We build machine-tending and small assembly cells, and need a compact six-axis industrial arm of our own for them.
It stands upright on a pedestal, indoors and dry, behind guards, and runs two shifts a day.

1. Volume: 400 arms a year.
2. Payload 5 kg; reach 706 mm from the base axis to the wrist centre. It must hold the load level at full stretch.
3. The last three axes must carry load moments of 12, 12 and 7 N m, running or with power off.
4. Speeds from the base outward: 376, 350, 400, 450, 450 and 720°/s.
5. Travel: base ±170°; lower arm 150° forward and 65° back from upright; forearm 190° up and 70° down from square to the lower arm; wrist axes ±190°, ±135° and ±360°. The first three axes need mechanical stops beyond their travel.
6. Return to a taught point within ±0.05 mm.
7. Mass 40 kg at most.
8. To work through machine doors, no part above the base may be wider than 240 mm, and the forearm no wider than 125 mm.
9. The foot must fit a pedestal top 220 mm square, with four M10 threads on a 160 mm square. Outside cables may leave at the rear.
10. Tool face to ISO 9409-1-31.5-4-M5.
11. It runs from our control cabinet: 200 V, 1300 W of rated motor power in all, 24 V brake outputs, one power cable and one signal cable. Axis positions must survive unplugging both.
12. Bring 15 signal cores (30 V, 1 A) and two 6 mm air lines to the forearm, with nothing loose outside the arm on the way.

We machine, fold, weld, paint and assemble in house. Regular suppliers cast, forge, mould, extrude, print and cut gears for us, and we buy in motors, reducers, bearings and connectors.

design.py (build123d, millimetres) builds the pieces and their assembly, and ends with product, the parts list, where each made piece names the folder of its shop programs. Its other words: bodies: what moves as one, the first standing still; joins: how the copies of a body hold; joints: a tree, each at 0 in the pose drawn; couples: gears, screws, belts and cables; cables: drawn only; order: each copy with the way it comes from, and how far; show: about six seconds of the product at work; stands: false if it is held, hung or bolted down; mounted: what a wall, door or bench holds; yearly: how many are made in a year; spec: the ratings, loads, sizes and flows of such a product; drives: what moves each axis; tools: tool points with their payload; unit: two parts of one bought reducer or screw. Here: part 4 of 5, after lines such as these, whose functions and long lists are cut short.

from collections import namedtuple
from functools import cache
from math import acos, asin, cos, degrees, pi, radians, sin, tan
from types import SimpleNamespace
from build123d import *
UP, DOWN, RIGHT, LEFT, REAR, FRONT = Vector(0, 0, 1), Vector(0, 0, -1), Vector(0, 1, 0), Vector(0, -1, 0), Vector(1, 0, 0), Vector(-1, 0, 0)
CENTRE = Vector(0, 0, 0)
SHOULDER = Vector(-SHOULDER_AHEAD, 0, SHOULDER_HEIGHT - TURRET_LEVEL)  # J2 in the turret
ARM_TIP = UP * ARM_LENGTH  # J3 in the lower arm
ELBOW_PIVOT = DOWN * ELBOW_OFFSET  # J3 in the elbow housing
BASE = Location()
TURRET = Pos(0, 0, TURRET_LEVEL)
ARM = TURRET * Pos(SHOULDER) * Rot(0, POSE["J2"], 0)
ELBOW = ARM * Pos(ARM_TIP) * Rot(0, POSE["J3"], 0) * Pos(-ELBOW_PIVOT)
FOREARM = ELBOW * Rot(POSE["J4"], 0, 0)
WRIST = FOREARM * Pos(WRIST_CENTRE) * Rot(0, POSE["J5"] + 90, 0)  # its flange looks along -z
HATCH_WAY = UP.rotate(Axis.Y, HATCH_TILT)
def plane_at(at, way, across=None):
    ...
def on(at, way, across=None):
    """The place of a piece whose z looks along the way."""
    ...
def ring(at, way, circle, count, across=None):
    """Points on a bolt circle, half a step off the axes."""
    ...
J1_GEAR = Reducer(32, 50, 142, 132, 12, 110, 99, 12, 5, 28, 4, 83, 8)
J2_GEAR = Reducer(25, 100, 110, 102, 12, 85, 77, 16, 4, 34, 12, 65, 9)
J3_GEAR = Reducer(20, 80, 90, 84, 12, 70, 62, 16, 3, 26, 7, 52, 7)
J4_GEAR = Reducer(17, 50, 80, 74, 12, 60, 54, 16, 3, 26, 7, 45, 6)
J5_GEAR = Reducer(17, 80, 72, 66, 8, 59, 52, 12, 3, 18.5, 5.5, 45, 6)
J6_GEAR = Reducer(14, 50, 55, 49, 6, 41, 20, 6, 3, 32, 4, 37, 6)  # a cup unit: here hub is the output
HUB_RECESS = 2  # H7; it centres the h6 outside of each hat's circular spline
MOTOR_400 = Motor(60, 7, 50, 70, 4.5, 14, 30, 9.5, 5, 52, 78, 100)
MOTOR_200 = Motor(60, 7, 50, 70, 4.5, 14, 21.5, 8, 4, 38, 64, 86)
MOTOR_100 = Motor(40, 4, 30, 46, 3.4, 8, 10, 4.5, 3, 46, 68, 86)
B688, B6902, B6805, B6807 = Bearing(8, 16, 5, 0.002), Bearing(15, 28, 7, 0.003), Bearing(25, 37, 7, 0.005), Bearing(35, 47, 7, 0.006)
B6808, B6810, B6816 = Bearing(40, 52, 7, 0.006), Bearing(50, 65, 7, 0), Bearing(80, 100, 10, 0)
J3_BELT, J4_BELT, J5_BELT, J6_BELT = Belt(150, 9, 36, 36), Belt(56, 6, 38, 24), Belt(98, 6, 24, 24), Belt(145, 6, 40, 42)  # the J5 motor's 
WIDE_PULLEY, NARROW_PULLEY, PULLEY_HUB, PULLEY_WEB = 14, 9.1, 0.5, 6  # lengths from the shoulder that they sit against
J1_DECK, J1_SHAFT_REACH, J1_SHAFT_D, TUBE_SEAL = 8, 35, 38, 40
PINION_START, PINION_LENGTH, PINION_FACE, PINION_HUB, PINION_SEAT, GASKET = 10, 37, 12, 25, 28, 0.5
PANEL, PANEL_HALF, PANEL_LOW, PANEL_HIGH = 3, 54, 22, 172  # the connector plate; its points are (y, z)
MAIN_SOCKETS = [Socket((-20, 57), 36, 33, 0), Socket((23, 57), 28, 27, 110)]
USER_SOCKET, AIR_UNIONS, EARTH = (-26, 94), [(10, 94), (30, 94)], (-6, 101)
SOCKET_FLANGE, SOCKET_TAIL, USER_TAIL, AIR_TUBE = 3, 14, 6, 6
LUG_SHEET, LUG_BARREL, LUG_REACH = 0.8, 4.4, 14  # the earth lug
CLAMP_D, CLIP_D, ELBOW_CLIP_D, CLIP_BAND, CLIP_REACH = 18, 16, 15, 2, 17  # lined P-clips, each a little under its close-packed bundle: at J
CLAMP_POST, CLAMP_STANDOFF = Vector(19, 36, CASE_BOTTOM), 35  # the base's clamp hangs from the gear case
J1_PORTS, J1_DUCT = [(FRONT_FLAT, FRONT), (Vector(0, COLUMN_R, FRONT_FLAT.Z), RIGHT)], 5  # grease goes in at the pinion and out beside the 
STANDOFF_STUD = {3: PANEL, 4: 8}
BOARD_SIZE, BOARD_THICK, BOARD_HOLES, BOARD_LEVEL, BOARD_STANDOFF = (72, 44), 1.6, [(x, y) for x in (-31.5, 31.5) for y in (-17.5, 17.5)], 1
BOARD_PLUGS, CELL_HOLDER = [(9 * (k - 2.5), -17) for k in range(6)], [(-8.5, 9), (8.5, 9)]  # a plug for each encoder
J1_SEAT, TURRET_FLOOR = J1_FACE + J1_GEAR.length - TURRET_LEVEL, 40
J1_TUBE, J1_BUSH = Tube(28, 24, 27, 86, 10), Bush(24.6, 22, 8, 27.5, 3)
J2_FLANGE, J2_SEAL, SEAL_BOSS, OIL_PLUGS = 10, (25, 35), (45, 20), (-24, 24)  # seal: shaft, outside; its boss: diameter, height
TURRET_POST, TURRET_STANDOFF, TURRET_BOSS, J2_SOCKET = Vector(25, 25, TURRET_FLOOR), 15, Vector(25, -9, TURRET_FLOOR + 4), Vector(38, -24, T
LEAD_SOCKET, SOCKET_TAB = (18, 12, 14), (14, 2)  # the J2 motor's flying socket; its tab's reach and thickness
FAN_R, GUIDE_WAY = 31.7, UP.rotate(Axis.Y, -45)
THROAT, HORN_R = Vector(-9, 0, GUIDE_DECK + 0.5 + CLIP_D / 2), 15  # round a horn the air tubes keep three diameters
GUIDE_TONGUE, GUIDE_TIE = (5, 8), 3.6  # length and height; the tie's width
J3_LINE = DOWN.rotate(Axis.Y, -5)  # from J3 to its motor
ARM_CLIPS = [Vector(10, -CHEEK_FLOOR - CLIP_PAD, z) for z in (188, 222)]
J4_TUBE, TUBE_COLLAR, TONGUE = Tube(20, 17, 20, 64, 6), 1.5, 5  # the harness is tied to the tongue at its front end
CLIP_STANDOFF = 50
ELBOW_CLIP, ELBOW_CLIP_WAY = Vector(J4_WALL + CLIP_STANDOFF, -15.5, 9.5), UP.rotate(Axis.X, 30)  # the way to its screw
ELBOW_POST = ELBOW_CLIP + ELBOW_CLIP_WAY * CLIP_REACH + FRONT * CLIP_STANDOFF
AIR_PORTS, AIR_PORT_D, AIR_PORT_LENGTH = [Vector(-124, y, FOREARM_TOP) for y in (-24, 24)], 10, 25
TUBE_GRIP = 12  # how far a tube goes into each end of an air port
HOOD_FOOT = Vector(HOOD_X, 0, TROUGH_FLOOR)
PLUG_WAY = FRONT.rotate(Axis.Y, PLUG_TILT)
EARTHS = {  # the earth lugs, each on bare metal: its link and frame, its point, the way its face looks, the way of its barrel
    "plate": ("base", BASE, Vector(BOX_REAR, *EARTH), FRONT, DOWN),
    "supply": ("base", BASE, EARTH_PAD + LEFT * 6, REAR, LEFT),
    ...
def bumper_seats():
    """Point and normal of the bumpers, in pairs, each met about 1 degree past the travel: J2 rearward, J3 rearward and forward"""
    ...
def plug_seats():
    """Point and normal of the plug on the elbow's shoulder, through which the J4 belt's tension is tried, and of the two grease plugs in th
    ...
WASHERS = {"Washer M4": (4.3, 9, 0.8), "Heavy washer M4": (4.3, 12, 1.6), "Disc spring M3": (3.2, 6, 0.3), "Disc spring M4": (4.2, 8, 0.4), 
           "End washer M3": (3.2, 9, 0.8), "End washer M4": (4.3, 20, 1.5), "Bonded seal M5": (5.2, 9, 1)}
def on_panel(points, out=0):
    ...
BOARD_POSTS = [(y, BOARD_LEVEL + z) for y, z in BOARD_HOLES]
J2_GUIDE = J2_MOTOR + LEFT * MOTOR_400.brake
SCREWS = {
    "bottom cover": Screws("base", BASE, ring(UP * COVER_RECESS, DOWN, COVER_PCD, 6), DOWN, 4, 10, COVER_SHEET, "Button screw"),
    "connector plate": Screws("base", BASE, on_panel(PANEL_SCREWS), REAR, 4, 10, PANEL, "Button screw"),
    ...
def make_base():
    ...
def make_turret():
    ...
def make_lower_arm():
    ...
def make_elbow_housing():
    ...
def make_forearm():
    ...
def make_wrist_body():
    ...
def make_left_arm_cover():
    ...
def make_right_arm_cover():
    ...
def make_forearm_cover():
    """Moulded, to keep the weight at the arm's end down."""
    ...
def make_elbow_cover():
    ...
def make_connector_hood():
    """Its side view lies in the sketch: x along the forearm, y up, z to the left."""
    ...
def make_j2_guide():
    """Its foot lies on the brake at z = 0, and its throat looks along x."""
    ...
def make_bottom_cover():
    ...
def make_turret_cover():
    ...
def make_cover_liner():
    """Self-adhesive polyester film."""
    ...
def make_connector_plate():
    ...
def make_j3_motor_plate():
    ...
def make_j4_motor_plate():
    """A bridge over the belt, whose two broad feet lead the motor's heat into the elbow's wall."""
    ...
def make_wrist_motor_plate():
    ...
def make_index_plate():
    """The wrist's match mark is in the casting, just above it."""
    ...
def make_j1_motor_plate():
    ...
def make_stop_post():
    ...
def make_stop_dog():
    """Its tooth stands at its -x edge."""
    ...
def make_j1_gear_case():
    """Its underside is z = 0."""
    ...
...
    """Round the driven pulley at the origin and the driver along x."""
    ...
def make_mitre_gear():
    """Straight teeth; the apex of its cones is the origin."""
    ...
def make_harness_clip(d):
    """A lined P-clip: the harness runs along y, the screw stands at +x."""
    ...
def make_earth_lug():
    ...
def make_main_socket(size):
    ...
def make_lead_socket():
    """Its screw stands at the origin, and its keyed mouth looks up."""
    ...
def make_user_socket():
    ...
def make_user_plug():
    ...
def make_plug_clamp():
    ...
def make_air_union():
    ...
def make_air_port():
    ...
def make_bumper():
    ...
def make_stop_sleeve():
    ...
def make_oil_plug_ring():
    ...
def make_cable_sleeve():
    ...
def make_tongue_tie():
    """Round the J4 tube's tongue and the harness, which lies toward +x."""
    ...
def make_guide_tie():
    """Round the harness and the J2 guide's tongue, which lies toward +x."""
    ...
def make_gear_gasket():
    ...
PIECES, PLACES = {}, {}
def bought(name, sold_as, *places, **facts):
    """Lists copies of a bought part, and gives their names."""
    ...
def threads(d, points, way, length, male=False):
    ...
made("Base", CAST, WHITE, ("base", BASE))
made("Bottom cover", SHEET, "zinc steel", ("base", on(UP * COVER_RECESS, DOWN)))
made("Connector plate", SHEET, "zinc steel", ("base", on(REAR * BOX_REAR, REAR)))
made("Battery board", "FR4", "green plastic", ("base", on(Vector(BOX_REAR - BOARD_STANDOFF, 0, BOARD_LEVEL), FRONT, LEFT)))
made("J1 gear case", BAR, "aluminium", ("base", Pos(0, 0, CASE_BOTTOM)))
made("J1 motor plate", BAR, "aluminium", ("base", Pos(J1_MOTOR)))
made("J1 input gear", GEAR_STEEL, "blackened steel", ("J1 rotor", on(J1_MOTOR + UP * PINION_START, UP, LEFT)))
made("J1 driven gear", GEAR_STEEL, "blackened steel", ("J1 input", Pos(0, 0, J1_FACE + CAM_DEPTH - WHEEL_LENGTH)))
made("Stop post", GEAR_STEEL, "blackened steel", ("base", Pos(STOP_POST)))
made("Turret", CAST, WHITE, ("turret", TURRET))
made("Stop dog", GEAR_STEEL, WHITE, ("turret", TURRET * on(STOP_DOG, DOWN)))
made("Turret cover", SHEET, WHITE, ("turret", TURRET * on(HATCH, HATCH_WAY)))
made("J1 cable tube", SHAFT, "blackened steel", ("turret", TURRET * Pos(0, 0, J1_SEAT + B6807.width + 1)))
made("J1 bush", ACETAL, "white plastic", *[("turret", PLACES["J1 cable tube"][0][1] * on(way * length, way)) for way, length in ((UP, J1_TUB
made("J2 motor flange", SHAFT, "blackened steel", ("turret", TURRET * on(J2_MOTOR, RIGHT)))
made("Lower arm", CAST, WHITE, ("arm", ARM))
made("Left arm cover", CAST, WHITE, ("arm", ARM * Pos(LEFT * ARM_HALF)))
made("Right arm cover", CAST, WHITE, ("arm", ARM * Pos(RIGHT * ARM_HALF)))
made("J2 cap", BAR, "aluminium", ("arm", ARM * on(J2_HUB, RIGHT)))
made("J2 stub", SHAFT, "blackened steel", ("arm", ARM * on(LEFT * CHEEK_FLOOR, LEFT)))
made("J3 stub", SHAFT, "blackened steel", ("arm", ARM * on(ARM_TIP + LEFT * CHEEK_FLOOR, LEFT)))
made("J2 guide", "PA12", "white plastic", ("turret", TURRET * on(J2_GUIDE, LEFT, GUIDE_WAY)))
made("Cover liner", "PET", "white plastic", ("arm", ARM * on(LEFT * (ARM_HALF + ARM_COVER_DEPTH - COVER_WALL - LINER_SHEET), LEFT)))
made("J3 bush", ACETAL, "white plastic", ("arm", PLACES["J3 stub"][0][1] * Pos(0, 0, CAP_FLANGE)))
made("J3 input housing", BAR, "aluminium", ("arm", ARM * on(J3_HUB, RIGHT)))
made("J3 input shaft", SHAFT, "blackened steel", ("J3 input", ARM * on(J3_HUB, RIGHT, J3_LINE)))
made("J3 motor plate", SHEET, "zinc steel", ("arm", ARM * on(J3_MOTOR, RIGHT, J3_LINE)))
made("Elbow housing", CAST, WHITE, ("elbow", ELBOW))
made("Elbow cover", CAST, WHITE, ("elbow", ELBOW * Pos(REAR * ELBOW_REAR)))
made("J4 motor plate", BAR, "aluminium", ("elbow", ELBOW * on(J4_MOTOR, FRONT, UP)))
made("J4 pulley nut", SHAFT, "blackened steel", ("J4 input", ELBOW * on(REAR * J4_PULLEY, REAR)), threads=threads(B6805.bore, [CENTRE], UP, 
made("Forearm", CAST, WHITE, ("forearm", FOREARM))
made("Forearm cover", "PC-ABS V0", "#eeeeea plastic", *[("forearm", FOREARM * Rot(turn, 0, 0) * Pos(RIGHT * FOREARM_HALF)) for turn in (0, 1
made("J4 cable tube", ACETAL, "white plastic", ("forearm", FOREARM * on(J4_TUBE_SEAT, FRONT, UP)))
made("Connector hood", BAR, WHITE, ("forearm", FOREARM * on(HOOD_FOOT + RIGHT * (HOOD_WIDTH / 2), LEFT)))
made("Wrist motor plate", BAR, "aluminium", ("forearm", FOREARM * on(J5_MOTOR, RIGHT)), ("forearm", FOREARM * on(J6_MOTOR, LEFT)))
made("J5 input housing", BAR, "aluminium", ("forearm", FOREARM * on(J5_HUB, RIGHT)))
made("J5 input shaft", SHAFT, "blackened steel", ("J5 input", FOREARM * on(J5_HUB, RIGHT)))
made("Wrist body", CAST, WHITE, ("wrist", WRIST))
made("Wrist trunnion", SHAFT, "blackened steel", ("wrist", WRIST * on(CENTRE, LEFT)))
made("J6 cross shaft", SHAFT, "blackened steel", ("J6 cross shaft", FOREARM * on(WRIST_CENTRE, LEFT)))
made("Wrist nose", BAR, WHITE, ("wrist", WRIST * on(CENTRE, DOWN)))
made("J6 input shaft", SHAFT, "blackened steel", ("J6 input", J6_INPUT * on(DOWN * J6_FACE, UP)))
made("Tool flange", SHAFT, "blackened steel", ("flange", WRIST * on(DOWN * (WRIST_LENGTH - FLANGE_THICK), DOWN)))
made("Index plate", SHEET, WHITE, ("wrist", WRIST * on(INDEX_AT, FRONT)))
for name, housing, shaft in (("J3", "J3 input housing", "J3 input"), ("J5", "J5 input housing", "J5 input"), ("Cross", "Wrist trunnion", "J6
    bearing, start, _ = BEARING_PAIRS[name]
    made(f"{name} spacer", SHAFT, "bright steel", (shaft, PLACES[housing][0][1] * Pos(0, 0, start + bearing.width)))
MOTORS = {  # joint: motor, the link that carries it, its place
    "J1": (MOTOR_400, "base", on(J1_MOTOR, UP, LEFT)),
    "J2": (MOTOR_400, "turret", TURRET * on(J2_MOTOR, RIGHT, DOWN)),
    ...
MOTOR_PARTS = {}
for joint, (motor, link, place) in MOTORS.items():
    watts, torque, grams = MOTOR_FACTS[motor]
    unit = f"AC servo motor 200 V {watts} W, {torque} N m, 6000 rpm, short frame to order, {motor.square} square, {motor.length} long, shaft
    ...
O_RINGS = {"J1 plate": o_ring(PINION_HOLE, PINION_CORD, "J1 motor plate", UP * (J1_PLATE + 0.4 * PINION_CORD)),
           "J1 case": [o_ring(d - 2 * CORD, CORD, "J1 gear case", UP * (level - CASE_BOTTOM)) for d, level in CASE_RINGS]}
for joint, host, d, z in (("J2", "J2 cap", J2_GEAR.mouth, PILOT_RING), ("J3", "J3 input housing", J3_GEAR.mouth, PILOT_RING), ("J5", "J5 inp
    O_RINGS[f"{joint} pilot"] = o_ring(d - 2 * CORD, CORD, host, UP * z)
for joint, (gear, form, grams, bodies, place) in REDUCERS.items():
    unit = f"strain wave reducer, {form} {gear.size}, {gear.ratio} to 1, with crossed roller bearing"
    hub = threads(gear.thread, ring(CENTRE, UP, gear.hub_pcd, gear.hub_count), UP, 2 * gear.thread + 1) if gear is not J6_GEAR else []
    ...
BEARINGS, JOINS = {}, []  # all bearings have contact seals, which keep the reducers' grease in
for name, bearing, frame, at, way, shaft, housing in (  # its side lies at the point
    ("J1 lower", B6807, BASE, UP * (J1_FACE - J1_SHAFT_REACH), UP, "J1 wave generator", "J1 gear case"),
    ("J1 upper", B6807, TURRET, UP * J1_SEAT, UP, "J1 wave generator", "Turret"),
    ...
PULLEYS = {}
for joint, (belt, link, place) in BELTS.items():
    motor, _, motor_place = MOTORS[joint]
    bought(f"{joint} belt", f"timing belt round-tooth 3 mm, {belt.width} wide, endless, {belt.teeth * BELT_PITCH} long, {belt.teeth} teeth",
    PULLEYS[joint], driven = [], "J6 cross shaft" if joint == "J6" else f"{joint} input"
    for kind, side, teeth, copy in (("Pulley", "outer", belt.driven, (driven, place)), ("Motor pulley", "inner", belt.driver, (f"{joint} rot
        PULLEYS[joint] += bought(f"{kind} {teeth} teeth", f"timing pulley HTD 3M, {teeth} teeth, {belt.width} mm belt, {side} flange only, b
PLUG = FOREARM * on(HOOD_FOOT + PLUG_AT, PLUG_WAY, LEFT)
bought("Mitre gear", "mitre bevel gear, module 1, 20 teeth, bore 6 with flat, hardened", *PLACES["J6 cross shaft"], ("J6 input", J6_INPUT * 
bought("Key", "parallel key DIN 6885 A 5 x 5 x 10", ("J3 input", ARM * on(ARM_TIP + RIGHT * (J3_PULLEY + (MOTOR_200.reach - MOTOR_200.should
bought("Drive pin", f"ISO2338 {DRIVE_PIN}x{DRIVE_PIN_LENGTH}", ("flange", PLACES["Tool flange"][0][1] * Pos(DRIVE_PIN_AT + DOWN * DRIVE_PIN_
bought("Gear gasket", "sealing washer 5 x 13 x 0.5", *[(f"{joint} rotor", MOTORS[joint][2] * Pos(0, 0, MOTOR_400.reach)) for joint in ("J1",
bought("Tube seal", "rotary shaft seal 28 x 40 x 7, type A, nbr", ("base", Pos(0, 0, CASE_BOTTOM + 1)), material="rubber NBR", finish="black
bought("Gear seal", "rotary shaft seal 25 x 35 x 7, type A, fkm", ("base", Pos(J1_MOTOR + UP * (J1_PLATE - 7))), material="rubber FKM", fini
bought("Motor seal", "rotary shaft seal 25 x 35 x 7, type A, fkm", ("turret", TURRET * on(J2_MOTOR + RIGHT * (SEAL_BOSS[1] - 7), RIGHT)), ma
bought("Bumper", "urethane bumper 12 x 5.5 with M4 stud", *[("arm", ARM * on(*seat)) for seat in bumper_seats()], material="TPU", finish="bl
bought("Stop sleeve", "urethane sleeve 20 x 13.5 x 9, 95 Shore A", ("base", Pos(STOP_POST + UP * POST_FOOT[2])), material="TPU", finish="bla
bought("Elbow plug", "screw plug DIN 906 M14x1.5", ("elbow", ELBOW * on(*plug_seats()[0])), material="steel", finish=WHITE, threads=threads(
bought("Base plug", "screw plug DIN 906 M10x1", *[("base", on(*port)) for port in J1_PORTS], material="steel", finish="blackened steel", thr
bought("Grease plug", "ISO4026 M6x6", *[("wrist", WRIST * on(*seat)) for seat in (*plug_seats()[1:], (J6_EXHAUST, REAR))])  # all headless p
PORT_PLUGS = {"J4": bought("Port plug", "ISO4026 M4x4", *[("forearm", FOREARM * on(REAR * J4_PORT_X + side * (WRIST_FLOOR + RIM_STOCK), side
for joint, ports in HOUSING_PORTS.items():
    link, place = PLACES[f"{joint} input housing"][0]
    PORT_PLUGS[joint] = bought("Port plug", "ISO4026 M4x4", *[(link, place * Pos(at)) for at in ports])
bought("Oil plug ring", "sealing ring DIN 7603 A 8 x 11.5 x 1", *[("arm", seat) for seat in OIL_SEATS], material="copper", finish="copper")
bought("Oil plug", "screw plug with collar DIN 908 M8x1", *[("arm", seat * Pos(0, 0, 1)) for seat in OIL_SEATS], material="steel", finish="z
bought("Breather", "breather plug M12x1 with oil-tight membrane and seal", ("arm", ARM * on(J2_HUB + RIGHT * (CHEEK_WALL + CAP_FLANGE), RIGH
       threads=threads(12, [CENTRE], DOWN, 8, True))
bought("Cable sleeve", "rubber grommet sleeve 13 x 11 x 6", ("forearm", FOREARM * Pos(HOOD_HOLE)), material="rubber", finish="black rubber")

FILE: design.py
bought("J2 socket", "keyed connector on the motor's flying lead, 6 poles, 250 V, 10 A, with screw tab", ("turret", TURRET * Pos(J2_SOCKET)), material="PA6", finish="white plastic")
bought("Tongue tie", "cable tie 2.5 x 100", ("forearm", PLACES["J4 cable tube"][0][1] * Pos(0, 0, J4_TUBE.pressed + 1.5)), material="PA6", finish="black plastic", flexible=True)
bought("Guide tie", f"cable tie {GUIDE_TIE} x 140", ("turret", PLACES["J2 guide"][0][1] * on(THROAT + FRONT * 0.5, FRONT)), material="PA6", finish="black plastic", flexible=True)
for name, d, grams, places in (
    ("Harness clamp", CLAMP_D, 10, [("base", on(CLAMP_POST + Vector(0, CLIP_REACH, -CLAMP_STANDOFF), DOWN, LEFT)), ("turret", TURRET * Pos(TURRET_POST + Vector(-CLIP_REACH, 0, TURRET_STANDOFF)))]),
    ("Harness clip", CLIP_D, 9, [("arm", ARM * on(ARM_CLIPS[0], LEFT))]),
    ("Elbow clip", ELBOW_CLIP_D, 8, [("elbow", ELBOW * on(ELBOW_CLIP, REAR, ELBOW_CLIP_WAY)), ("arm", ARM * on(ARM_CLIPS[1], LEFT))]),
):
    bought(name, f"P-clip {d} mm, band 12 wide, rubber-lined steel", *places, material="steel", finish="zinc steel", grams=grams)
LUGS = {name: bought("Earth lug", "bare ring terminal 2.5 mm2, M4", (link, frame * on(*seat)), material="copper", finish="copper") for name, (link, frame, *seat) in EARTHS.items()}
for name, d, length, places in (("Board standoff", 3, BOARD_STANDOFF, [("base", on(at, FRONT)) for at in on_panel(BOARD_POSTS)]), ("Turret standoff", 4, TURRET_STANDOFF, [("turret", TURRET * Pos(TURRET_POST))]),
                                ("Clamp standoff", 4, CLAMP_STANDOFF, [("base", on(CLAMP_POST, DOWN))]), ("Clip standoff", 4, CLIP_STANDOFF, [("elbow", ELBOW * on(ELBOW_POST, REAR))])):
    bought(name, f"hexagon standoff M{d} x {length}, male and female", *places, material="steel", finish="zinc steel", threads=threads(d, [CENTRE], DOWN, STANDOFF_STUD[d], True) + threads(d, [UP * length], DOWN, 2 * d + 0.5))
for name, sold_as, at in zip(("Power socket", "Signal socket"), ("shell 36, 41 crimp pins, male, 250 V, 10 A", "shell 28, 41 crimp contacts, female, 60 V, 3 A"),
                             on_panel([socket.at for socket in MAIN_SOCKETS], PANEL)):
    bought(name, f"circular connector, keyed flange socket, {sold_as}", ("base", on(at, REAR)), material="zinc", finish="nickel", grams=70)
bought("User inlet", "circular connector M16, 15 pins, male, panel, 30 V, 1 A", ("base", on(*on_panel([USER_SOCKET], PANEL), REAR)), material="brass", finish="nickel", grams=20,
       threads=threads(16, [CENTRE], DOWN, USER_TAIL, True))
bought("User socket", "circular connector M16, 15 pins, female, panel, 30 V, 1 A", ("forearm", PLUG), material="brass", finish="nickel", grams=20,
       threads=threads(16, [CENTRE], DOWN, USER_TAIL, True) + threads(16, [UP * 2.5], UP, 9.5, True))
bought("User plug", "circular connector plug M16, 15 pins, with cable clamp", ("forearm", PLUG), material="brass", finish="nickel", grams=55, threads=threads(16, [UP * 3], UP, 9) + threads(16, [UP * 50], UP, 6))
bought("Plug clamp", PIECES["User plug"]["bought"], ("forearm", PLUG), material="PA6", finish="black plastic", grams=10, threads=threads(16, [UP * 51], UP, 5, True))
bought("Air union", "push-in bulkhead union M12x1, tube 6", *[("base", on(at, REAR)) for at in on_panel(AIR_UNIONS, PANEL)], material="brass", finish="nickel", grams=15, threads=threads(12, [CENTRE], DOWN, SOCKET_TAIL, True))
bought("Union nut", "panel lock nut M12x1, 14 across flats", *[("base", on(at, FRONT)) for at in on_panel(AIR_UNIONS)], material="brass", finish="nickel", threads=threads(12, [CENTRE], UP, 4))
bought("Inlet nut", "panel lock nut M16x1, 19 across flats", ("base", on(*on_panel([USER_SOCKET]), FRONT)), material="brass", finish="nickel", threads=threads(16, [CENTRE], UP, 3))
bought("Air port", f"push-in cartridge union, {AIR_PORT_D} across, {AIR_PORT_LENGTH} long, tube 6 at both ends", *[("forearm", FOREARM * Pos(at)) for at in AIR_PORTS], material="brass", finish="nickel", grams=9)

FASTENERS = {}  # set of screws: the copies of each layer, washers first
for name, screws in SCREWS.items():
    level, FASTENERS[name] = screws.grip, []
    for washer in screws.under:
        bore, outside, thickness = WASHERS[washer]
        sold_as = {"W": "ISO7089 M4", "H": "heavy washer DIN 7349 M4", "D": f"disc spring DIN 2093, {outside} x {bore} x {thickness}", "E": f"large washer {washer[-2:]} x {outside}",
                   "B": f"bonded sealing washer {washer[-2:]} x {outside} x {thickness}, steel with a nitrile lip"}[washer[0]]
        FASTENERS[name].append(bought(washer, sold_as, *[(screws.body, screws.frame * on(at + screws.up * level, screws.up)) for at in screws.points], material="steel", finish="zinc steel"))
        level += thickness
    size = f"M{screws.d}x{screws.length}"
    standard = "ISO4762" if screws.head == "Cap screw" else "ISO7380"
    FASTENERS[name].append(bought(f"{screws.head} {size}", f"{standard} {size}", *[(screws.body, screws.frame * on(at + screws.up * level, screws.up)) for at in screws.points], finish="zinc steel"))

JOINS += [[part, seat, "press"] for part, seat in (("J1 cable tube-1", "Turret-1"), ("J4 cable tube-1", "Forearm-1"), ("Tube seal-1", "J1 gear case-1"), ("Gear seal-1", "J1 motor plate-1"),
                                                   ("Air port-1", "Forearm-1"), ("Air port-2", "Forearm-1"), ("Motor seal-1", "J2 motor flange-1"), ("Cable sleeve-1", "Forearm-1"),
                                                   ("J1 bush-1", "J1 cable tube-1"), ("J1 bush-2", "J1 cable tube-1"), ("J3 bush-1", "J3 stub-1"), ("Stop sleeve-1", "Stop post-1"),
                                                   ("Drive pin-1", "J6 flexspline-1"))]
JOINS += [["Tongue tie-1", "J4 cable tube-1", "tie"], ["Guide tie-1", "J2 guide-1", "tie"], ["Cover liner-1", "Left arm cover-1", "glue"]]


def placed(name, piece):
    return [place * piece for _, place in PLACES[name]]


def copies(name):
    return [f"{name}-{k + 1}" for k in range(len(PLACES[name]))]


# ---------------------------------------------------------------- order of assembly
def spot(frame, at):
    return [round(v, 3) for v in (frame * Pos(Vector(at))).position]


def heading(frame, way):
    return [round(v, 6) for v in ((frame * Pos(way)).position - frame.position).normalized()]


def stroke(frame, way, length):
    return [length * v for v in heading(frame, way)]


def put(what, frame=BASE, way=None, travel=120):
    names = what if isinstance(what, list) else [what] if what[0] == "@" or what not in PLACES else copies(what)
    return {"put": names, **({"from": heading(frame, way), "travel": travel} if way else {})}


def fasten(name, travel=120):
    return [put(layer, SCREWS[name].frame, SCREWS[name].up, travel) for layer in FASTENERS[name]]


def group(name, *steps):
    return {"group": name, "steps": list(steps)}


def seat_reducer(joint, frame, way):
    return [put(O_RINGS[f"{joint} brim"], frame, way), put([f"{joint} circular spline-1", f"{joint} flexspline-1"], frame, way), *fasten(f"{joint} ring"), put(O_RINGS[f"{joint} face"], frame, way)]


def input_unit(joint, housing, frame, out):
    """The wave generator on its shaft, in the housing's two bearings; each is pressed on by its inner ring."""
    return [group(f"{joint} cam", put(f"{joint} input shaft"), put(f"{joint} wave generator", frame, out), *fasten(f"{joint} cam"), put(BEARINGS[f"{joint} inner"], frame, out)),
            put(housing), put(O_RINGS[f"{joint} pilot"], frame, out if joint == "J6" else -out),
            put(f"@{joint} cam", frame, -out), put(f"{joint} spacer", frame, out), put(BEARINGS[f"{joint} outer"], frame, out)]


def motor_unit(joint, plate, frame, out):
    return group(f"{joint} motor unit", put(MOTOR_PARTS[joint]), put(plate, frame, out), *fasten(f"{joint} motor"), put(PULLEYS[joint][1], frame, out), *fasten(f"{joint} driver"))


def slide_on(cover, side):
    """A forearm cover comes from the front, to pass inside the lower arm's cheek."""
    return {"put": [cover], "path": [stroke(FOREARM, side, 8), stroke(FOREARM, FRONT, 300)]}


def into_fork(name, frame, aside, way, travel):
    """It slides in with the recess's rim clear of the reducer's face and of the O-ring that grease holds there, and then closes over the hub."""
    return {"put": [name], "path": [stroke(frame, aside, HUB_RECESS + 0.5), stroke(frame, way, travel)]}


def belt_drive(joint, plate, frame, out):
    """The belt goes over the motor's pulley and the driven pulley into the slack belt; the plate is then slid taut and its screws tightened."""
    return [motor_unit(joint, plate, frame, out), put(f"@{joint} motor unit", frame, out, 160), *fasten(f"{joint} plate"),
            put(f"{joint} belt", frame, out), put(PULLEYS[joint][0], frame, out), *fasten(f"{joint} driven")]


def bond(name):
    _, frame, _, up, _ = EARTHS[name]
    return [put(LUGS[name], frame, up, 60), *fasten(f"{name} earth", 60)]


ORDER = [
    group("gear case", put("J1 gear case"), *[put(seal, BASE, DOWN) for seal in O_RINGS["J1 case"][::-1]]),
    put("Base"), put("@gear case", BASE, UP), *fasten("gear case"), *[put(f"Base plug-{k + 1}", BASE, way) for k, (_, way) in enumerate(J1_PORTS)],
    put("Stop post", BASE, UP), *fasten("stop post"), put("Stop sleeve", BASE, UP),
    group("J1 input", put("J1 wave generator"), put("J1 driven gear", BASE, DOWN), *fasten("J1 wheel"), put(BEARINGS["J1 lower"], BASE, DOWN), put(BEARINGS["J1 upper"], BASE, UP)),
    put("@J1 input", BASE, UP), put("J1 wave washer", BASE, UP),
    group("turret", put("Turret"), put("J1 cable tube", BASE, DOWN), {"put": ["J1 bush-1"], "path": [stroke(BASE, UP, 17), stroke(BASE, REAR, 34), stroke(BASE, UP, 160)]},
          put("J1 bush-2", BASE, DOWN), put("Turret standoff", BASE, UP, 180), *bond("turret"), put("Stop dog", BASE, DOWN), *fasten("stop dog"), *seat_reducer("J1", BASE, DOWN),
          put(BEARINGS["J2 left"], BASE, LEFT), put("J2 motor flange", BASE, RIGHT), put("Motor seal", BASE, RIGHT), *seat_reducer("J2", BASE, RIGHT), put("J2 wave generator", BASE, RIGHT)),
    put("@turret", BASE, UP), *fasten("J1 hub", 220), *fasten("J1 hub over pinion", 220), put("Tube seal", BASE, DOWN, 180),
    group("J1 plate", put("J1 motor plate"), put("Gear seal", BASE, UP), put(O_RINGS["J1 plate"], BASE, UP)),
    group("J1 motor unit", put(MOTOR_PARTS["J1"]), put("@J1 plate", BASE, UP), *fasten("J1 motor"), put("Gear gasket-1", BASE, UP), put("J1 input gear", BASE, UP), *fasten("J1 pinion")),
    put("@J1 motor unit", BASE, DOWN, 200), *fasten("J1 plate long", 180), *fasten("J1 plate short", 180),

    group("lower arm", put("Lower arm"), *[put(f"Bumper-{k + 1}", ARM, up, 200) for k, (_, up) in enumerate(bumper_seats())]),
    group("J2 cap", put("J2 cap"), put(O_RINGS["J2 pilot"], ARM, LEFT)),
    into_fork("@lower arm", ARM, RIGHT, UP, 220), put("@J2 cap", ARM, RIGHT), *fasten("J2 hub"),
    put("Gear gasket-2", BASE, LEFT, 180), put(MOTOR_PARTS["J2"], BASE, LEFT, 180), *fasten("J2 motor", 160), *fasten("J2 cam"),
    put("Oil plug ring", ARM, RIGHT), put("Oil plug", ARM, RIGHT), put("Breather", ARM, RIGHT), put("J2 stub", ARM, LEFT), *fasten("J2 stub"),
    group("J3 stub", put("J3 stub"), put("J3 bush", ARM, LEFT)),

    group("elbow", put("Elbow housing"), put(BEARINGS["J3 left"], ELBOW, LEFT), put("Elbow plug", ELBOW, plug_seats()[0][1]), *seat_reducer("J3", ELBOW, RIGHT)),
    group("J3 input", *input_unit("J3", "J3 input housing", ARM, RIGHT), put("Key", ARM, J3_LINE), put(PORT_PLUGS["J3"], ARM, RIGHT)),
    into_fork("@elbow", ARM, LEFT, UP, 200), put("@J3 input", ARM, RIGHT), *fasten("J3 hub"), put("@J3 stub", ARM, LEFT), *fasten("J3 stub"), *belt_drive("J3", "J3 motor plate", ARM, RIGHT),

    group("J6 input", *input_unit("J6", "Wrist nose", WRIST, UP), put("Mitre gear-2", WRIST, UP), *fasten("input mitre")),
    group("J6 reducer", put(["J6 circular spline-1", "J6 flexspline-1"]), put("Drive pin", WRIST, DOWN)),  # an anvil in the open cup backs the hub, so the rollers take no pressing force
    group("wrist", put("Wrist body"), *seat_reducer("J5", WRIST, RIGHT), put("@J6 input", WRIST, DOWN),
          put(O_RINGS["J6 face"], WRIST, DOWN), put("@J6 reducer", WRIST, DOWN), *fasten("J6 ring"),
          put("Tool flange", WRIST, DOWN), *fasten("flange"), put("Index plate", WRIST, FRONT), *fasten("index plate"), put(copies("Grease plug")[:2], WRIST, FRONT), put("Grease plug-3", WRIST, REAR)),
    group("J5 input", *input_unit("J5", "J5 input housing", FOREARM, RIGHT), put(PORT_PLUGS["J5"], FOREARM, RIGHT)),
    group("cross shaft", put("J6 cross shaft"), put(BEARINGS["cross inner"], WRIST, LEFT), put("Mitre gear-1", WRIST, RIGHT), *fasten("cross mitre")),
    group("trunnion", put("Wrist trunnion"), put(BEARINGS["J5 left"], WRIST, RIGHT), put("@cross shaft", WRIST, RIGHT), put("Cross spacer", WRIST, LEFT), put(BEARINGS["cross outer"], WRIST, LEFT)),
    group("J4 input", put("J4 wave generator"), put(BEARINGS["J4 front"], FOREARM, FRONT), put(BEARINGS["J4 rear"], FOREARM, REAR)),
    group("forearm", put("Forearm"), put("J4 cable tube", FOREARM, REAR), put("J4 wave washer", FOREARM, REAR), *seat_reducer("J4", FOREARM, REAR), put("@J4 input", FOREARM, REAR),
          *[put(plug, FOREARM, side) for plug, side in zip(PORT_PLUGS["J4"], (RIGHT, LEFT))], put("Air port", FOREARM, UP), put("Cable sleeve", FOREARM, UP), *bond("forearm"),
          into_fork("@wrist", FOREARM, LEFT, FRONT, 120), put("@J5 input", FOREARM, RIGHT), *fasten("J5 hub"), put("@trunnion", FOREARM, LEFT), *fasten("trunnion")),
    put("@forearm", ELBOW, FRONT, 65), *fasten("J4 hub", 140), put(PULLEYS["J4"][0], ELBOW, REAR, 140), put("J4 pulley nut", ELBOW, REAR, 140), put("J4 belt", ELBOW, REAR, 140),
    motor_unit("J4", "J4 motor plate", ELBOW, FRONT), put("@J4 motor unit", ELBOW, REAR, 140), *fasten("J4 plate"),  # its pulley enters the hanging belt
    *belt_drive("J5", "Wrist motor plate-1", FOREARM, RIGHT), *belt_drive("J6", "Wrist motor plate-2", FOREARM, LEFT),

    # The harness, crimped on the bench, is threaded now from the base outward and fixed in each link; its contacts then click into their plugs.
    # It passes inside the J4 belt, as in any hollow drive: to change that, its forearm end is unplugged and drawn back.
    put("Clamp standoff", BASE, DOWN, 180), put("Harness clamp-1", BASE, DOWN, 160), *fasten("clamp", 160), *bond("supply"), *bond("base"),
    {"put": ["Harness clamp-2"], "path": [[19, -25, 1], [0, 0, 17], stroke(BASE, HATCH_WAY, 24), [150, 0, 0]]}, *fasten("turret clamp", 60),
    {"put": ["J2 socket-1"], "path": [[0, 0, 12], [-5, 15, 0], stroke(BASE, HATCH_WAY, 50), [150, 0, 0]]}, *fasten("J2 socket", 70),
    put("J2 guide", BASE, LEFT), *fasten("J2 guide"), {"put": ["Guide tie-1"], "in_place": "tied"},
    put(["Harness clip-1", "Elbow clip-2"], ARM, LEFT), *fasten("clips"), *bond("arm"), put("Clip standoff", ELBOW, REAR),
    {"put": ["Elbow clip-1"], "path": [stroke(ELBOW, -ELBOW_CLIP_WAY, 12), stroke(ELBOW, REAR, 120)]}, *fasten("elbow clip"), *bond("elbow"), {"put": ["Tongue tie-1"], "in_place": "tied"},
    group("hood", put("Connector hood"), put("User socket", FOREARM, PLUG_WAY), put("User plug", FOREARM, PLUG_WAY), put("Plug clamp", FOREARM, PLUG_WAY)), put("@hood", FOREARM, UP), *fasten("hood"),
    group("connector plate", put("Connector plate"), put(["Power socket-1", "Signal socket-1", "User inlet-1", *copies("Air union")], BASE, REAR), *fasten("sockets"), put(["Inlet nut-1", *copies("Union nut")], BASE, FRONT),
          *bond("plate"), put("Board standoff", BASE, FRONT), put("Battery board", BASE, FRONT), *fasten("board")),
    put("@connector plate", BASE, REAR), *fasten("connector plate"), put("Bottom cover", BASE, DOWN), *fasten("bottom cover"),
    {"put": ["Turret cover-1"], "path": [stroke(BASE, HATCH_WAY, 10), stroke(BASE, REAR, 150)]}, *fasten("turret cover", 40), put("Elbow cover", ELBOW, REAR), *fasten("elbow cover"),
    group("left arm cover", put("Left arm cover"), put("Cover liner", ARM, RIGHT), *bond("arm cover")),
    put("@left arm cover", ARM, LEFT), *fasten("left arm cover"), put("Right arm cover", ARM, RIGHT), *fasten("right arm cover"),
    slide_on("Forearm cover-1", RIGHT), *fasten("right forearm cover"), slide_on("Forearm cover-2", LEFT), *fasten("left forearm cover"),
]


# ---------------------------------------------------------------- harness
# It runs through the hollow centres of J1 to J4, so that they twist it. A station is (link, point, heading), in the link's frame.
# A lead has no jacket: it is a loose lay of fine-stranded 600 V cores in thin-wall ETFE (150 C) under a PTFE tape, greased where it twists.
#   J1 to J3 power: 4 x 0.5 mm2, each 1.3 across, and 2 x 0.25, each 0.9; J4 to J6 power: 6 x 0.34, each 1.1
#   encoders: 6 x 0.14, each 0.8, screened; user: 15 x 0.14; earth: 1.5 mm2. The air tubes are soft PFA (200 C).
FRAMES = {"base": BASE, "turret": TURRET, "arm": ARM, "elbow": ELBOW, "forearm": FOREARM}
CLAMP_RISE, EARTH_WIRE, ENCODER_CORE = CLAMP_D / 2 + CLIP_BAND, 2.2, 0.8
GUIDE_EYE = J2_GUIDE + GUIDE_WAY * (THROAT.X - GUIDE_TIE / 2) + LEFT * THROAT.Z
LOWER_EYE, UPPER_EYE = (at + LEFT * (d / 2 + CLIP_BAND) for at, d in zip(ARM_CLIPS, (CLIP_D, ELBOW_CLIP_D)))
BASE_EYE = CLAMP_POST + Vector(0, CLIP_REACH, -CLAMP_STANDOFF - CLAMP_RISE)
TURRET_EYE = TURRET_POST + Vector(-CLIP_REACH, 0, TURRET_STANDOFF + CLAMP_RISE)
ELBOW_EYE = ELBOW_CLIP + REAR * (ELBOW_CLIP_D / 2 + CLIP_BAND)
BUNDLE_MIDDLES = {CLAMP_D: (1.8, -0.8), CLIP_D: (1, -0.2), ELBOW_CLIP_D: (0, 0)}  # (u, v) by its diameter, as strands leave it


def through(name, link, d, eye, way, side, length=12):
    """The two stations of a straight run, centred in a clip or the guide's throat."""
    at = plane_at(eye, way, side).from_local_coords(-Vector(BUNDLE_MIDDLES[d]))
    return {f"{name} {end}": (link, at + way * (s * length / 2), way, side) for end, s in (("in", -1), ("out", 1))}


TRUNK = {  # a station of the bundle, and the way of its section's u
    "slack": ("base", Vector(47, 21, 41), Vector(-5, 8, -2), Vector(-5, -6, 6)),  # this loop lets the connector plate be drawn out to reach the cell
    "riser": ("base", Vector(47, 57, 76), Vector(1, -1, 4), Vector(-10, -2, -3)),
    **through("base clamp", "base", CLAMP_D, BASE_EYE, FRONT, DOWN),
    "drop": ("base", Vector(-12, 53, 76), DOWN, Vector(1, -1, 0)),  # a hanging bight: J1 twists 320 of free length
    "bight": ("base", Vector(-6, 26, 48), Vector(1, -4, 0), UP),
    "J1 foot": ("base", Vector(0, -1.4, 76), UP, RIGHT),
    "J1 in": ("base", Vector(0, -1.4, 134), UP, RIGHT),
    "J1 out": ("turret", Vector(0, -1.4, TURRET_FLOOR + 3), UP, RIGHT),
    **through("turret clamp", "turret", CLAMP_D, TURRET_EYE, RIGHT, DOWN),
    "flank": ("turret", Vector(-17, 52, 62), Vector(-8, -1, 0), Vector(0, -3, -5)),
    "neck": ("turret", Vector(-39, 24, 63), Vector(1, -5, 0), Vector(-2, -9, -8)),
    "barrel": ("turret", Vector(-45, -11, 87), Vector(-2, -4, 7), Vector(-1, -5, -6)),
    "J2 in": ("turret", SHOULDER + LEFT * 48, LEFT, None),  # here it is fanned out between the motor's tail and the guide's shroud
    "J2 out": ("turret", SHOULDER + LEFT * 66, LEFT, None),
    **through("throat", "turret", CLIP_D, GUIDE_EYE, GUIDE_WAY, GUIDE_WAY.cross(RIGHT), GUIDE_TIE),
    "bow": ("arm", Vector(-17, -89, 75), Vector(3, 0, 2), RIGHT),  # J2 bends 220 of free length, which stays slack at both stops
    **through("lower clip", "arm", CLIP_D, LOWER_EYE, UP, FRONT),
    **through("upper clip", "arm", ELBOW_CLIP_D, UPPER_EYE, UP, FRONT),
    "J3 in": ("arm", ARM_TIP + Vector(0, -89, -26), UP, FRONT),
    "J3 out": ("elbow", ELBOW_PIVOT + LEFT * 61, RIGHT, Vector(-1, 0, 1)),
    "beside motor": ("elbow", Vector(5, -37, -17), Vector(2, 1, 10), FRONT),
    **through("elbow clip", "elbow", ELBOW_CLIP_D, ELBOW_EYE, ELBOW_CLIP_WAY.cross(REAR), FRONT),
    "coil": ("elbow", Vector(38, 23, 17), Vector(10, 1, -1), Vector(0, 4, 1)),  # a whole turn into the cover's dome: J4 twists 290 of free length
    "dome": ("elbow", Vector(64, 2, 3), Vector(0, -2, -1), REAR),
    "coil end": ("elbow", Vector(38, -17, -10), Vector(-12, 2, -1), Vector(0, -2, -1)),
    "under clip": ("elbow", Vector(2, 0, -1), Vector(-2, 0, 1), Vector(-4, 5, -11)),
    "J4 in": ("elbow", FRONT * 28, FRONT, DOWN),
    "J4 out": ("forearm", FRONT * 104, FRONT, DOWN),
}
STRANDS = {  # diameter, (u, v) in the bundle, degrees in the fan, the station where it leaves
    "J2 power": (4.5, (8, 2), None, "turret clamp out"), "J2 encoder": (3, (-1.1, -7.7), None, "barrel"), "turret earth": (EARTH_WIRE, (5.4, -7.8), None, "turret clamp out"),
    "J3 power": (4, (5.2, -4.8), 13, "lower clip out"), "J3 encoder": (3, (7.4, -2.1), 32.5, "lower clip out"),
    "J4 power": (3.5, (1.4, -5.6), 20, "elbow clip out"), "J4 encoder": (3, (3.1, 5.2), 38, "elbow clip out"), "earth": (EARTH_WIRE, (5, 3.4), -40.5, "J4 out"),
    "J5 power": (3.5, (4.7, -0.3), 26.5, "J4 out"), "J5 encoder": (3, (2.7, 2.2), -35.5, "J4 out"),
    "J6 power": (3.5, (0.4, -0.1), -24, "J4 out"), "J6 encoder": (3, (2.4, -2.6), -30, "J4 out"),
    "right air": (AIR_TUBE, (-2.9, -3.6), -7.5, "J4 out"), "left air": (AIR_TUBE, (-1.3, 4.4), 3.5, "J4 out"), "user": (4, (-5, 1), -17, "J4 out"),
}
LAST_LEGS = {  # (point, heading) between the bundle and the motor's plug, and how far the lead leans as it enters
    "J1 power": ([((45, -45, 22), FRONT), ((-30, -54, 89), FRONT)], CENTRE), "J1 encoder": ([((58, 2, 30), Vector(-1, -2, -1)), ((20, -66, 20), FRONT), ((-32, -43, 44), FRONT)], CENTRE),
    "J2 power": ([((28, 48, 57), REAR), ((46, 24, 60), LEFT), ((34, -9, 70), Vector(-2, -3, 0))], CENTRE), "J2 encoder": ([(SHOULDER + Vector(0, -52, -33), LEFT)], LEFT * 1.3),
    "J3 power": ([((-9, -83, 209), FRONT), ((-23, -83, 194), DOWN), ((-8, -62, 150), Vector(1, 3, -2)), ((12, -20, 98), Vector(0, 3, -1)), ((19, 28, 89), RIGHT)], CENTRE),
    "J3 encoder": ([((-8, -87, 206), FRONT), ((-19, -87, 194), DOWN), ((-3, -62, 150), Vector(1, 3, -2)), ((18, -15, 101), RIGHT)], CENTRE),
    "J4 power": ([((12, 26, -8), DOWN), ((10, 26, -46), DOWN), ((8, 0, -70), LEFT), ((7, -40, -51), UP)], CENTRE),  # from the clip once round the motor
    "J4 encoder": ([((7, 26, -4), DOWN), ((15, 26, -46), DOWN), ((17, 0, -68), LEFT), ((22, -32, -50), Vector(1, -1, 3))], REAR * 0.5),
    "J5 power": ([((-121, 5, -22), DOWN), ((-140, 9, -42), FRONT), ((-178, 4, -42), FRONT)], CENTRE), "J5 encoder": ([((-121, -14, -22), Vector(-1, -1, -4)), ((-144, -19, -35), FRONT), ((-180, -30, -35), Vector(-2, -1, 0))], CENTRE),
    "J6 power": ([((-119, -4, -22), DOWN), ((-134, -2, -41), FRONT)], CENTRE), "J6 encoder": ([((-119, 20, -20), Vector(-1, 2, -3)), ((-137, 32, -33), Vector(-2, 1, 0))], CENTRE),
}
EARTH_BRANCHES = {  # the station where each is crimped to the earth strand, and its way to the lug
    "arm": ("upper clip out", [((26, -85, 250), REAR)]),
    "arm cover": ("upper clip out", [((26, -94, 262), REAR), ((44, -94, 236), DOWN)]),  # it lets the cover off by 120
    "elbow": ("elbow clip out", [((22, -4, 18), REAR), ((46, -24, 14), Vector(2, -1, 0)), ((55, -40, -2), DOWN)]),
}
SHEATH = {"power": "#e0661a rubber", "encoder": "black rubber"}


def halfway(start, end):
    """The station in the middle of a quarter circle."""
    (link, a, leaving), (_, b, arriving) = start, end
    return link, (a + b) / 2 + (leaving - arriving) * ((b - a).length * (1 - cos(pi / 4)) / 2), b - a


def strand(name, last=None):
    """The stations of one strand, up to the last or as far as it keeps to the bundle."""
    (_, place, fan, leaves), stations = STRANDS[name], []
    for stop, (link, at, way, side) in TRUNK.items():
        station = link, plane_at(at, way, side).from_local_coords(place) if side else at - (GUIDE_WAY * FAN_R).rotate(Axis.Y, fan), way
        stations += [halfway(stations[-1], station), station] if stop == "throat in" else [station]
        if stop == (last or leaves):
            return stations


def behind_panel(point, tail, way=FRONT):
    return "base", on_panel([point], PANEL - tail)[0], way


def cable(d, finish, *stations):
    return {"d": d, "finish": finish, "through": [[link, spot(FRAMES[link], at), heading(FRAMES[link], way)] for link, at, way in stations]}


def motor_plug(joint, which, lean=CENTRE):
    motor, link, place = MOTORS[joint]
    local = FRAMES[link].inverse() * place
    return link, spot(local, motor_sockets(motor)[which]), Vector(heading(local, FRONT)) + lean


def lead_stations(joint, kind):
    """From its poles in the power or signal socket to its motor's plug; J2's power lead ends in the socket under the hatch."""
    which, name = list(SHEATH).index(kind), f"{joint} {kind}"
    socket, (leg, lean) = MAIN_SOCKETS[which], LAST_LEGS[name]
    pole = ring(behind_panel(socket.at, SOCKET_TAIL)[1], FRONT, 14, len(MOTORS), LEFT)[-1 - list(MOTORS).index(joint)]
    plug = ("turret", J2_SOCKET + Vector(-SOCKET_TAB[0], 0, LEAD_SOCKET[2]), DOWN) if name == "J2 power" else motor_plug(joint, which, lean)
    bundled = strand(name) if name in STRANDS else []
    return [("base", pole, FRONT), *bundled, *[(plug[0], *stop) for stop in leg], plug]


def motor_lead(joint, kind):
    return cable(STRANDS.get(f"{joint} {kind}", STRANDS[f"J2 {kind}"])[0], SHEATH[kind], *lead_stations(joint, kind))


def lug_mouth(name, outward=False):
    link, _, at, up, way = EARTHS[name]
    return link, at + way * LUG_REACH + up * (LUG_BARREL / 2), way if outward else -way


def earth_wire(name, start, leg):
    return cable(EARTH_WIRE, "green-yellow rubber", *start, *[(EARTHS[name][0], *stop) for stop in leg], lug_mouth(name))


def air_tube(name, union, port):
    rise = [(Vector(port.X + 0.5, 0.7 * port.Y, 12.5), Vector(-0.3, port.Y / 21, 1)), (port + DOWN * AIR_PORT_LENGTH, UP), (port + DOWN * (AIR_PORT_LENGTH - TUBE_GRIP), UP)]
    return cable(AIR_TUBE, "#2f6fd0 plastic", behind_panel(union, 4), behind_panel(union, SOCKET_TAIL + 2), *strand(name), *[("forearm", *stop) for stop in rise])


def backup_core(joint, plug, finish, pad):
    """A core of an encoder's back-up pair, from its own plug on the battery board into that encoder's lead, and in it to the encoder."""
    start = behind_panel((pad - plug[0], BOARD_LEVEL + plug[1]), PANEL + BOARD_STANDOFF + BOARD_THICK)
    return cable(ENCODER_CORE, finish, start, ("base", start[1] + Vector(-48, 0, -16), DOWN), ("base", Vector(68, pad - plug[0] / 2, 64), DOWN), *lead_stations(joint, "encoder")[1:])


EARTH_START = [lug_mouth("base", True), ("base", (74, 30, 38), Vector(-3, -1, 0))]
CABLES = [
    *[motor_lead(joint, kind) for joint in MOTORS for kind in SHEATH],
    cable(STRANDS["user"][0], "grey rubber", behind_panel(USER_SOCKET, USER_TAIL), *strand("user"), *[("forearm", HOOD_FOOT + Vector(x, 0, z), UP) for x, z in ((-18, -23), (-5.6, 0), (-5.6, 5))]),
    *map(air_tube, ("left air", "right air"), AIR_UNIONS, AIR_PORTS),
    cable(STRANDS["J2 power"][0], SHEATH["power"], ("turret", J2_SOCKET + Vector(-SOCKET_TAB[0] - LEAD_SOCKET[0] / 2, 0, 7), FRONT), ("turret", (-70, -23, 76), Vector(-3, 0, 1)), motor_plug("J2", 0)),
    earth_wire("supply", [behind_panel((-30, 47), SOCKET_TAIL)], [((35, -34, 66), FRONT), ((18, -34, 50), DOWN), ((35, -34, 36), REAR), ((76, -33, 42), REAR)]),  # a service loop, the last lead to go taut
    earth_wire("plate", [behind_panel((-20, 70), SOCKET_TAIL)], [((87, -13, 74), Vector(0, 2, 1)), ((97, EARTH[0], 78), REAR)]),
    earth_wire("turret", [*EARTH_START, *strand("turret earth")], [((27, 43, 58), Vector(2, 0, -1)), ((37, 27, 48), LEFT)]),
    earth_wire("forearm", [*EARTH_START, *strand("earth")], [((-116, -22, -9), LEFT)]),
    *[earth_wire(name, strand("earth", station)[-1:], leg) for name, (station, leg) in EARTH_BRANCHES.items()],
    *[backup_core(joint, plug, *core) for joint, plug in zip(MOTORS, BOARD_PLUGS) for core in (("red rubber", -1.25), ("black rubber", 1.25))],
]


if __name__ == "__main__":
    assembly = Compound(children=[
        *placed("Base", make_base()),  # Base
        *placed("Bottom cover", make_bottom_cover()),  # Bottom cover
        *placed("Connector plate", make_connector_plate()),  # Connector plate
        *placed("Battery board", make_battery_board()),  # Battery board
        *placed("J1 gear case", make_j1_gear_case()),  # J1 gear case
        *placed("J1 motor plate", make_j1_motor_plate()),  # J1 motor plate
        *placed("J1 input gear", make_j1_input_gear()),  # J1 input gear
        *placed("J1 driven gear", make_j1_driven_gear()),  # J1 driven gear
        *placed("Stop post", make_stop_post()),  # Stop post
        *placed("Turret", make_turret()),  # Turret
        *placed("Stop dog", make_stop_dog()),  # Stop dog
        *placed("Turret cover", make_turret_cover()),  # Turret cover
        *placed("J1 cable tube", make_j1_cable_tube()),  # J1 cable tube
        *placed("J1 bush", make_j1_bush()),  # J1 bush
        *placed("J2 motor flange", make_j2_motor_flange()),  # J2 motor flange
        *placed("Lower arm", make_lower_arm()),  # Lower arm
        *placed("Left arm cover", make_left_arm_cover()),  # Left arm cover
        *placed("Right arm cover", make_right_arm_cover()),  # Right arm cover
        *placed("J2 cap", make_j2_cap()),  # J2 cap
        *placed("J2 stub", make_j2_stub()),  # J2 stub
        *placed("J3 stub", make_j3_stub()),  # J3 stub
        *placed("J2 guide", make_j2_guide()),  # J2 guide
        *placed("Cover liner", make_cover_liner()),  # Cover liner
        *placed("J3 bush", make_j3_bush()),  # J3 bush
        *placed("J3 input housing", make_j3_input_housing()),  # J3 input housing
        *placed("J3 input shaft", make_j3_input_shaft()),  # J3 input shaft
        *placed("J3 motor plate", make_j3_motor_plate()),  # J3 motor plate
        *placed("Elbow housing", make_elbow_housing()),  # Elbow housing
        *placed("Elbow cover", make_elbow_cover()),  # Elbow cover
        *placed("J4 motor plate", make_j4_motor_plate()),  # J4 motor plate
        *placed("J4 pulley nut", make_j4_pulley_nut()),  # J4 pulley nut
        *placed("Forearm", make_forearm()),  # Forearm
        *placed("Forearm cover", make_forearm_cover()),  # Forearm cover
        *placed("J4 cable tube", make_j4_cable_tube()),  # J4 cable tube
        *placed("Connector hood", make_connector_hood()),  # Connector hood
        *placed("Wrist motor plate", make_wrist_motor_plate()),  # Wrist motor plate
        *placed("J5 input housing", make_j5_input_housing()),  # J5 input housing
        *placed("J5 input shaft", make_j5_input_shaft()),  # J5 input shaft
        *placed("Wrist body", make_wrist_body()),  # Wrist body
        *placed("Wrist trunnion", make_wrist_trunnion()),  # Wrist trunnion
        *placed("J6 cross shaft", make_j6_cross_shaft()),  # J6 cross shaft
        *placed("Wrist nose", make_wrist_nose()),  # Wrist nose
        *placed("J6 input shaft", make_j6_input_shaft()),  # J6 input shaft
        *placed("Tool flange", make_tool_flange()),  # Tool flange
        *placed("Index plate", make_index_plate()),  # Index plate
        *placed("J3 spacer", make_j3_spacer()),  # J3 spacer
        *placed("J5 spacer", make_j5_spacer()),  # J5 spacer
        *placed("Cross spacer", make_cross_spacer()),  # Cross spacer
        *placed("J6 spacer", make_j6_spacer()),  # J6 spacer
        *placed("Stator 400 W", make_stator(MOTOR_400)),  # Stator 400 W
        *placed("Rotor 400 W", make_rotor(MOTOR_400)),  # Rotor 400 W
        *placed("Brake 400 W", make_brake(MOTOR_400)),  # Brake 400 W
        *placed("Encoder 400 W", make_encoder(MOTOR_400)),  # Encoder 400 W
        *placed("Stator 200 W", make_stator(MOTOR_200)),  # Stator 200 W
        *placed("Rotor 200 W", make_rotor(MOTOR_200)),  # Rotor 200 W
        *placed("Brake 200 W", make_brake(MOTOR_200)),  # Brake 200 W
        *placed("Encoder 200 W", make_encoder(MOTOR_200)),  # Encoder 200 W
        *placed("Stator 100 W", make_stator(MOTOR_100)),  # Stator 100 W
        *placed("Rotor 100 W", make_rotor(MOTOR_100)),  # Rotor 100 W
        *placed("Brake 100 W", make_brake(MOTOR_100)),  # Brake 100 W
        *placed("Encoder 100 W", make_encoder(MOTOR_100)),  # Encoder 100 W
        *placed("O-ring 38x1", make_o_ring(38, 1)),  # O-ring 38x1
        *placed("O-ring 137x1.5", make_o_ring(137, 1.5)),  # O-ring 137x1.5
        *placed("O-ring 139x1.5", make_o_ring(139, 1.5)),  # O-ring 139x1.5
        *placed("O-ring 62x1.5", make_o_ring(62, 1.5)),  # O-ring 62x1.5
        *placed("O-ring 49x1.5", make_o_ring(49, 1.5)),  # O-ring 49x1.5
        *placed("O-ring 42x1.5", make_o_ring(42, 1.5)),  # O-ring 42x1.5
        *placed("O-ring 19.5x1.5", make_o_ring(19.5, 1.5)),  # O-ring 19.5x1.5
        *placed("J1 circular spline", make_circular_spline(J1_GEAR)),  # J1 circular spline
        *placed("J1 flexspline", make_flexspline(J1_GEAR)),  # J1 flexspline
        *placed("J1 wave generator", make_j1_wave_generator()),  # J1 wave generator
        *placed("O-ring 87x1.5", make_o_ring(87, 1.5)),  # O-ring 87x1.5
        *placed("O-ring 110x1.5", make_o_ring(110, 1.5)),  # O-ring 110x1.5
        *placed("J2 circular spline", make_circular_spline(J2_GEAR)),  # J2 circular spline
        *placed("J2 flexspline", make_flexspline(J2_GEAR)),  # J2 flexspline
        *placed("J2 wave generator", make_j2_wave_generator()),  # J2 wave generator
        *placed("O-ring 66.5x1.3", make_o_ring(66.5, 1.3)),  # O-ring 66.5x1.3
        *placed("O-ring 85x1.5", make_o_ring(85, 1.5)),  # O-ring 85x1.5
        *placed("J3 circular spline", make_circular_spline(J3_GEAR)),  # J3 circular spline
        *placed("J3 flexspline", make_flexspline(J3_GEAR)),  # J3 flexspline
        *placed("J3 wave generator", make_wave_generator(J3_GEAR)),  # J3 wave generator
        *placed("O-ring 53.5x1", make_o_ring(53.5, 1)),  # O-ring 53.5x1
        *placed("O-ring 70x1.5", make_o_ring(70, 1.5)),  # O-ring 70x1.5
        *placed("J4 circular spline", make_circular_spline(J4_GEAR)),  # J4 circular spline
        *placed("J4 flexspline", make_flexspline(J4_GEAR)),  # J4 flexspline
        *placed("J4 wave generator", make_j4_wave_generator()),  # J4 wave generator
        *placed("O-ring 45.6x0.8", make_o_ring(45.6, 0.8)),  # O-ring 45.6x0.8
        *placed("O-ring 55x1.5", make_o_ring(55, 1.5)),  # O-ring 55x1.5
        *placed("J5 circular spline", make_circular_spline(J5_GEAR)),  # J5 circular spline
        *placed("J5 flexspline", make_flexspline(J5_GEAR)),  # J5 flexspline
        *placed("J5 wave generator", make_wave_generator(J5_GEAR)),  # J5 wave generator
        *placed("J6 circular spline", make_j6_circular_spline()),  # J6 circular spline
        *placed("J6 flexspline", make_j6_flexspline()),  # J6 flexspline
        *placed("J6 wave generator", make_wave_generator(J6_GEAR)),  # J6 wave generator
        *placed("O-ring 37.5x0.6", make_o_ring(37.5, 0.6)),  # O-ring 37.5x0.6
        *placed("Bearing 6807 inner ring", make_inner_ring(B6807)),  # Bearing 6807 inner ring
        *placed("Bearing 6807 outer ring", make_outer_ring(B6807)),  # Bearing 6807 outer ring
        *placed("J1 wave washer", make_wave_washer(B6807)),  # J1 wave washer
        *placed("Bearing 6816 inner ring", make_inner_ring(B6816)),  # Bearing 6816 inner ring
        *placed("Bearing 6816 outer ring", make_outer_ring(B6816)),  # Bearing 6816 outer ring
        *placed("Bearing 6810 inner ring", make_inner_ring(B6810)),  # Bearing 6810 inner ring
        *placed("Bearing 6810 outer ring", make_outer_ring(B6810)),  # Bearing 6810 outer ring
        *placed("Bearing 6902 inner ring", make_inner_ring(B6902)),  # Bearing 6902 inner ring
        *placed("Bearing 6902 outer ring", make_outer_ring(B6902)),  # Bearing 6902 outer ring
        *placed("Bearing 6805 inner ring", make_inner_ring(B6805)),  # Bearing 6805 inner ring
        *placed("Bearing 6805 outer ring", make_outer_ring(B6805)),  # Bearing 6805 outer ring
        *placed("J4 wave washer", make_wave_washer(B6805)),  # J4 wave washer
        *placed("Bearing 6808 inner ring", make_inner_ring(B6808)),  # Bearing 6808 inner ring
        *placed("Bearing 6808 outer ring", make_outer_ring(B6808)),  # Bearing 6808 outer ring
        *placed("Bearing 688 inner ring", make_inner_ring(B688)),  # Bearing 688 inner ring
        *placed("Bearing 688 outer ring", make_outer_ring(B688)),  # Bearing 688 outer ring
        *placed("J3 belt", make_belt(J3_BELT)),  # J3 belt
        *placed("Pulley 36 teeth", make_pulley(J3_BELT.driven, WIDE_PULLEY, MOTOR_200.shaft)),  # Pulley 36 teeth
        *placed("Motor pulley 36 teeth", make_pulley(J3_BELT.driver, WIDE_PULLEY, MOTOR_200.shaft, True)),  # Motor pulley 36 teeth
        *placed("J4 belt", make_belt(J4_BELT)),  # J4 belt
        *placed("Pulley 38 teeth", make_pulley(J4_BELT.driven, NARROW_PULLEY, B6805.bore)),  # Pulley 38 teeth
        *placed("Motor pulley 24 teeth", make_pulley(J5_BELT.driver, NARROW_PULLEY, MOTOR_100.shaft, True)),  # Motor pulley 24 teeth
        *placed("J5 belt", make_belt(J5_BELT)),  # J5 belt
        *placed("Pulley 24 teeth", make_pulley(J5_BELT.driven, NARROW_PULLEY, MOTOR_100.shaft)),  # Pulley 24 teeth
        *placed("J6 belt", make_belt(J6_BELT)),  # J6 belt
        *placed("Pulley 40 teeth", make_pulley(J6_BELT.driven, NARROW_PULLEY, MOTOR_100.shaft)),  # Pulley 40 teeth
        *placed("Motor pulley 42 teeth", make_pulley(J6_BELT.driver, NARROW_PULLEY, MOTOR_100.shaft, True)),  # Motor pulley 42 teeth
        *placed("Mitre gear", make_mitre_gear()),  # Mitre gear
        *placed("Key", make_key()),  # Key
        *placed("Drive pin", make_drive_pin()),  # Drive pin
        *placed("Gear gasket", make_gear_gasket()),  # Gear gasket
        *placed("Tube seal", make_lip_seal(J1_TUBE.outside, TUBE_SEAL)),  # Tube seal
        *placed("Gear seal", make_lip_seal(PINION_HUB, 35)),  # Gear seal
        *placed("Motor seal", make_lip_seal(*J2_SEAL)),  # Motor seal
        *placed("Bumper", make_bumper()),  # Bumper
        *placed("Stop sleeve", make_stop_sleeve()),  # Stop sleeve
        *placed("Elbow plug", make_screw_plug(14, 8)),  # Elbow plug
        *placed("Base plug", make_screw_plug(10, 7)),  # Base plug
        *placed("Grease plug", make_screw_plug(6, 6)),  # Grease plug
        *placed("Port plug", make_screw_plug(4, 4)),  # Port plug
        *placed("Oil plug ring", make_oil_plug_ring()),  # Oil plug ring
        *placed("Oil plug", make_oil_plug()),  # Oil plug
        *placed("Breather", make_breather()),  # Breather

        *placed("Cable sleeve", make_cable_sleeve()),  # Cable sleeve
        *placed("J2 socket", make_lead_socket()),  # J2 socket
        *placed("Tongue tie", make_tongue_tie()),  # Tongue tie
        *placed("Guide tie", make_guide_tie()),  # Guide tie
        *placed("Harness clamp", make_harness_clip(CLAMP_D)),  # Harness clamp
        *placed("Harness clip", make_harness_clip(CLIP_D)),  # Harness clip
        *placed("Elbow clip", make_harness_clip(ELBOW_CLIP_D)),  # Elbow clip
        *placed("Earth lug", make_earth_lug()),  # Earth lug
        *placed("Board standoff", make_standoff(3, BOARD_STANDOFF)),  # Board standoff
        *placed("Turret standoff", make_standoff(4, TURRET_STANDOFF)),  # Turret standoff
        *placed("Clamp standoff", make_standoff(4, CLAMP_STANDOFF)),  # Clamp standoff
        *placed("Clip standoff", make_standoff(4, CLIP_STANDOFF)),  # Clip standoff
        *placed("Power socket", make_main_socket(MAIN_SOCKETS[0])),  # Power socket
        *placed("Signal socket", make_main_socket(MAIN_SOCKETS[1])),  # Signal socket
        *placed("User inlet", make_user_socket()),  # User inlet
        *placed("User socket", make_user_socket()),  # User socket
        *placed("User plug", make_user_plug()),  # User plug
        *placed("Plug clamp", make_plug_clamp()),  # Plug clamp
        *placed("Air union", make_air_union()),  # Air union
        *placed("Union nut", make_panel_nut(12, 14, 4)),  # Union nut
        *placed("Inlet nut", make_panel_nut(16, 19, 3)),  # Inlet nut
        *placed("Air port", make_air_port()),  # Air port
        *placed("Button screw M4x10", make_screw("Button screw", 4, 10)),  # Button screw M4x10
        *placed("Button screw M3x6", make_screw("Button screw", 3, 6)),  # Button screw M3x6
        *placed("Washer M4", make_washer("Washer M4")),  # Washer M4
        *placed("Disc spring M4", make_washer("Disc spring M4")),  # Disc spring M4
        *placed("Button screw M4x5", make_screw("Button screw", 4, 5)),  # Button screw M4x5
        *placed("Button screw M4x8", make_screw("Button screw", 4, 8)),  # Button screw M4x8
        *placed("Cap screw M6x16", make_screw("Cap screw", 6, 16)),  # Cap screw M6x16
        *placed("Button screw M6x12", make_screw("Button screw", 6, 12)),  # Button screw M6x12
        *placed("Cap screw M4x8", make_screw("Cap screw", 4, 8)),  # Cap screw M4x8
        *placed("Cap screw M5x16", make_screw("Cap screw", 5, 16)),  # Cap screw M5x16
        *placed("Bonded seal M5", make_washer("Bonded seal M5")),  # Bonded seal M5
        *placed("Cap screw M5x35", make_screw("Cap screw", 5, 35)),  # Cap screw M5x35
        *placed("Cap screw M4x16", make_screw("Cap screw", 4, 16)),  # Cap screw M4x16
        *placed("Cap screw M4x14", make_screw("Cap screw", 4, 14)),  # Cap screw M4x14
        *placed("Cap screw M4x25", make_screw("Cap screw", 4, 25)),  # Cap screw M4x25
        *placed("Disc spring M5", make_washer("Disc spring M5")),  # Disc spring M5
